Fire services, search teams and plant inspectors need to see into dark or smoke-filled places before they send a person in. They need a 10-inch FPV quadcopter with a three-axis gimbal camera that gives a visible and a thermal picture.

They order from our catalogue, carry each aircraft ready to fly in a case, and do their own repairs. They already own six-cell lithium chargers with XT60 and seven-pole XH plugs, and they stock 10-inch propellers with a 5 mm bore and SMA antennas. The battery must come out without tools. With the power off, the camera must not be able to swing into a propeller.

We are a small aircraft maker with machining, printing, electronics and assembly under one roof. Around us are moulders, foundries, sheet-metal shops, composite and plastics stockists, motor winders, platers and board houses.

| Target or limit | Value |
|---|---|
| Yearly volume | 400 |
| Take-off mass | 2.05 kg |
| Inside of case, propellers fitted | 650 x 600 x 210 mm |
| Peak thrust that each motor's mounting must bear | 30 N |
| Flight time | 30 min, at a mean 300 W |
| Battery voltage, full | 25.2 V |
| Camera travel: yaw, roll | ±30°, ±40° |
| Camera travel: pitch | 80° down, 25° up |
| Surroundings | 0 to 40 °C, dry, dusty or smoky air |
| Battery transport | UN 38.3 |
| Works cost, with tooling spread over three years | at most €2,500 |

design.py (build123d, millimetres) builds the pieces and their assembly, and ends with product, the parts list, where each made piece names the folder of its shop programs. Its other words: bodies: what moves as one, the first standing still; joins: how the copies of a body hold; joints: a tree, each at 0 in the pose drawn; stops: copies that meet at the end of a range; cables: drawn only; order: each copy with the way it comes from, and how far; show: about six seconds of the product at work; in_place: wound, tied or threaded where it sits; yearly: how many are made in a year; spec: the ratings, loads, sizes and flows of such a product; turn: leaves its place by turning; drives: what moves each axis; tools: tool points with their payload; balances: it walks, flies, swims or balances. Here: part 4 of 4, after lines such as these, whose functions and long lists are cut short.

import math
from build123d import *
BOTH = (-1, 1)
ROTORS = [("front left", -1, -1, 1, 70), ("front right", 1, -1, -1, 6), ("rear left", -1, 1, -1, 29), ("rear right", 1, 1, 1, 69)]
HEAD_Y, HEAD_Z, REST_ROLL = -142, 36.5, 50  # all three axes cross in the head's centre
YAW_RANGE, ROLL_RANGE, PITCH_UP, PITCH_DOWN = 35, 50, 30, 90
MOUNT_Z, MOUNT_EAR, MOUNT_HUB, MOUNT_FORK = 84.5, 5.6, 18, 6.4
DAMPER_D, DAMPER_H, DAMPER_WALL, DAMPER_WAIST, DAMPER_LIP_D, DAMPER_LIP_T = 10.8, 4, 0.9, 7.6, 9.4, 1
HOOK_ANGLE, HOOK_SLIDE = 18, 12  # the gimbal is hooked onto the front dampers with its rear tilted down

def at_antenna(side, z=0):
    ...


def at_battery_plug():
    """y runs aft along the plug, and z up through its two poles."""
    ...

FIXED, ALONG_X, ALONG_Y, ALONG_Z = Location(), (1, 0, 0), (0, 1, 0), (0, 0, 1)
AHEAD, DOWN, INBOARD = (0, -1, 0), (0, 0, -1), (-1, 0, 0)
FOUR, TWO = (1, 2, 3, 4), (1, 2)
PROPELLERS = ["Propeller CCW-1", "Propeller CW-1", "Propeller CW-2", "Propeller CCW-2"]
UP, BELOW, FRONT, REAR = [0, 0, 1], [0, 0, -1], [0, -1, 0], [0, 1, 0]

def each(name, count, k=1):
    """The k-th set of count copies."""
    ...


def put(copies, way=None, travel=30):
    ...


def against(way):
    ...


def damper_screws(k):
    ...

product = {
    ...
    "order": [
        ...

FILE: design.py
        # The four plugs are crimped on above the mount, the arm's channel is covered, and the gimbal is tested before it goes into the nose.
        {"group": "gimbal", "steps": [put("Gimbal mount-1"), put(each("Damper", 2, 2), BELOW, 10), put("@yaw motor", BELOW, 10), put(each("Mount screw", 4), UP, 10),
                                      put("@yaw arm", BELOW, 20), put(each("Yaw screw", 4), BELOW, 45), put("@cradle", FRONT, 65), put(each("Roll screw", 4), REAR, 12),
                                      put("Arm cover-1", REAR, 10)]},
        {"group": "nose", "steps": [put("Nose-1"), put(["Insert-1", "Insert-2", "Insert-5", "Insert-6"], BELOW, 15), put(each("Damper", 2), BELOW, 15), *damper_screws(1),
                                    {"put": ["@gimbal"], "turn": {"at": [0, HEAD_Y, MOUNT_Z - DAMPER_H], "axis": list(INBOARD), "angle": HOOK_ANGLE},
                                     "path": [list((Rot(-HOOK_ANGLE, 0, 0) * Pos(0, HOOK_SLIDE)).position), [0, 0, -80]]}, *damper_screws(2),
                                    put("Gimbal board-1", REAR, 25), put(each("Board screw", 4), REAR, 25), put("Bulkhead-1", REAR, 10), put(each("Bulkhead screw", 4), REAR, 12),
                                    put("Battery guide left-1", INBOARD, 10), put("Battery guide right-1", ALONG_X, 10)]},
        {"group": "tail", "steps": [put("Tail-1"), put(["Insert-3", "Insert-4"], BELOW, 12),
                                    *[step for k, i in enumerate(BOTH, 1) for mast in [at_antenna(i, 1).position - at_antenna(i).position] for step in (
                                        put(f"Antenna socket-{k}", FRONT, 20), put(f"Socket nut-{k}", mast, 12))]]},
        *[{"group": f"cell {k}", "steps": [put(f"Cell-{k}"), put(f"Cell ring-{k}", REAR if k % 3 == 2 else FRONT, 5)]} for k in range(1, 13)],
        *[{"group": f"row {row}", "steps": [put(f"@cell {k}"), put(f"@cell {k + 1}", ALONG_X), put(f"@cell {k + 2}", ALONG_X), *[put(f"@cell {k + n}", UP) for n in (6, 7, 8)],
                                            put([f"Cell bridge-{row}", f"End strip-{row}"], out, 10), put(each("Cell strip", 3, row), against(out), 10)]}
          for row, k, out in ((1, 1, FRONT), (2, 4, REAR))],
        {"group": "cells", "steps": [put("@row 1"), put("@row 2", REAR, 10), put("Pack insulator-1", REAR, 10), put("Pole washer-1", REAR, 10),
                                     put("Cell monitor-1", REAR, 10), put("Lead clamp-1", REAR, 10)]},
        {"group": "battery", "steps": [put("Battery shell-1"), put("@cells", UP, 30), put("Battery shell-2", UP, 30)]},
        put("Main plate-1"), put(each("Press nut", 8), UP, 10), put(each("Stack screw", 4), BELOW), put(each("Stack nut", 4), UP, 20),
        put(each("Standoff", 8), UP), put(each("Floor screw", 8), BELOW, 12),
        put("Radio-1", UP), put("Gap pad-1", BELOW, 10), put("Heat sink-1", BELOW, 10), put(each("Radio screw", 4), BELOW, 20),
        put(each("Arm", 4), BELOW, 15), put("Belly plate-1", BELOW, 15),
        put(each("Arm washer", 8), BELOW, 10), put(each("Arm screw", 8), BELOW, 20),
        put(each("Arm pad", 4), BELOW, 10), *[put(f"@motor {k}", UP, 10) for k in FOUR], put(each("Motor screw", 16), BELOW, 15),
        put("Controller sink-1", UP, 30), put(each("Controller gap pad", 2), UP, 10),
        *[step for k, name in enumerate(("Speed controller", "Flight controller"), 1) for step in (
            {"group": name, "steps": [put(f"{name}-1"), put(each("Grommet", 4, k), UP, 10)]}, put(f"@{name}", UP, 20))],
        put(each("Board nut", 4), UP, 10), put("Capacitor-1", UP, 20),
        *[put([f"Motor plug-{k}", *each("Plug sheath", 2, k)], UP, 15) for k in FOUR],
        {"put": each("Wire wrap", 4), "in_place": "wound"},
        put("Mid shell-1", UP, 40), put("@nose", UP, 40), put(["Floor screw-9", "Floor screw-10"], BELOW, 12), put("@tail", UP, 30), put(each("Skid", 2), BELOW, 10),
        put(each("Skid screw", 4), BELOW, 15), put("Top plate-1", UP, 60), put(each("Top screw", 8), UP, 60), put("Battery pad-1", UP, 60), put("@battery", UP, 60),
        *[put(f"Antenna-{k}", at_antenna(i, 1).position - at_antenna(i).position, 12) for k, i in enumerate(BOTH, 1)],
        {"put": ["Strap-1", "Buckle-1"], "in_place": "threaded"},
        put(PROPELLERS, UP, 25), put(each("Propeller nut", 4), UP, 12),
        # The plug is joined last, so that no hand is on a propeller while the motors have power.
        put(["Battery plug-1", *each("Battery plug sheath", 2)], at_battery_plug().z_axis.direction, 20),
    ],
    "show": [
        {"move": {"roll": -REST_ROLL}, "seconds": 1},
        *[{"move": {**{name: 900 * n for name, *_ in ROTORS}, **look}, "seconds": 1.2, "steady": True}
          for n, look in enumerate(({"yaw": 3 - YAW_RANGE, "pitch": 20}, {"yaw": YAW_RANGE - 3, "pitch": 35, "roll": -REST_ROLL - 20}, {"yaw": 0, "pitch": 85, "roll": -REST_ROLL},
                                    {"pitch": 0}), 1)],
    ],
    "spec": {
        "size": [None, None, 184],
        "grams": 2050,
        "volts": 25.2, "watts": 300, "run_hours": 0.5,
        "loads": [{"on": f"Motor base-{k}", "newtons": 30, "way": UP} for k in FOUR],
    },
}
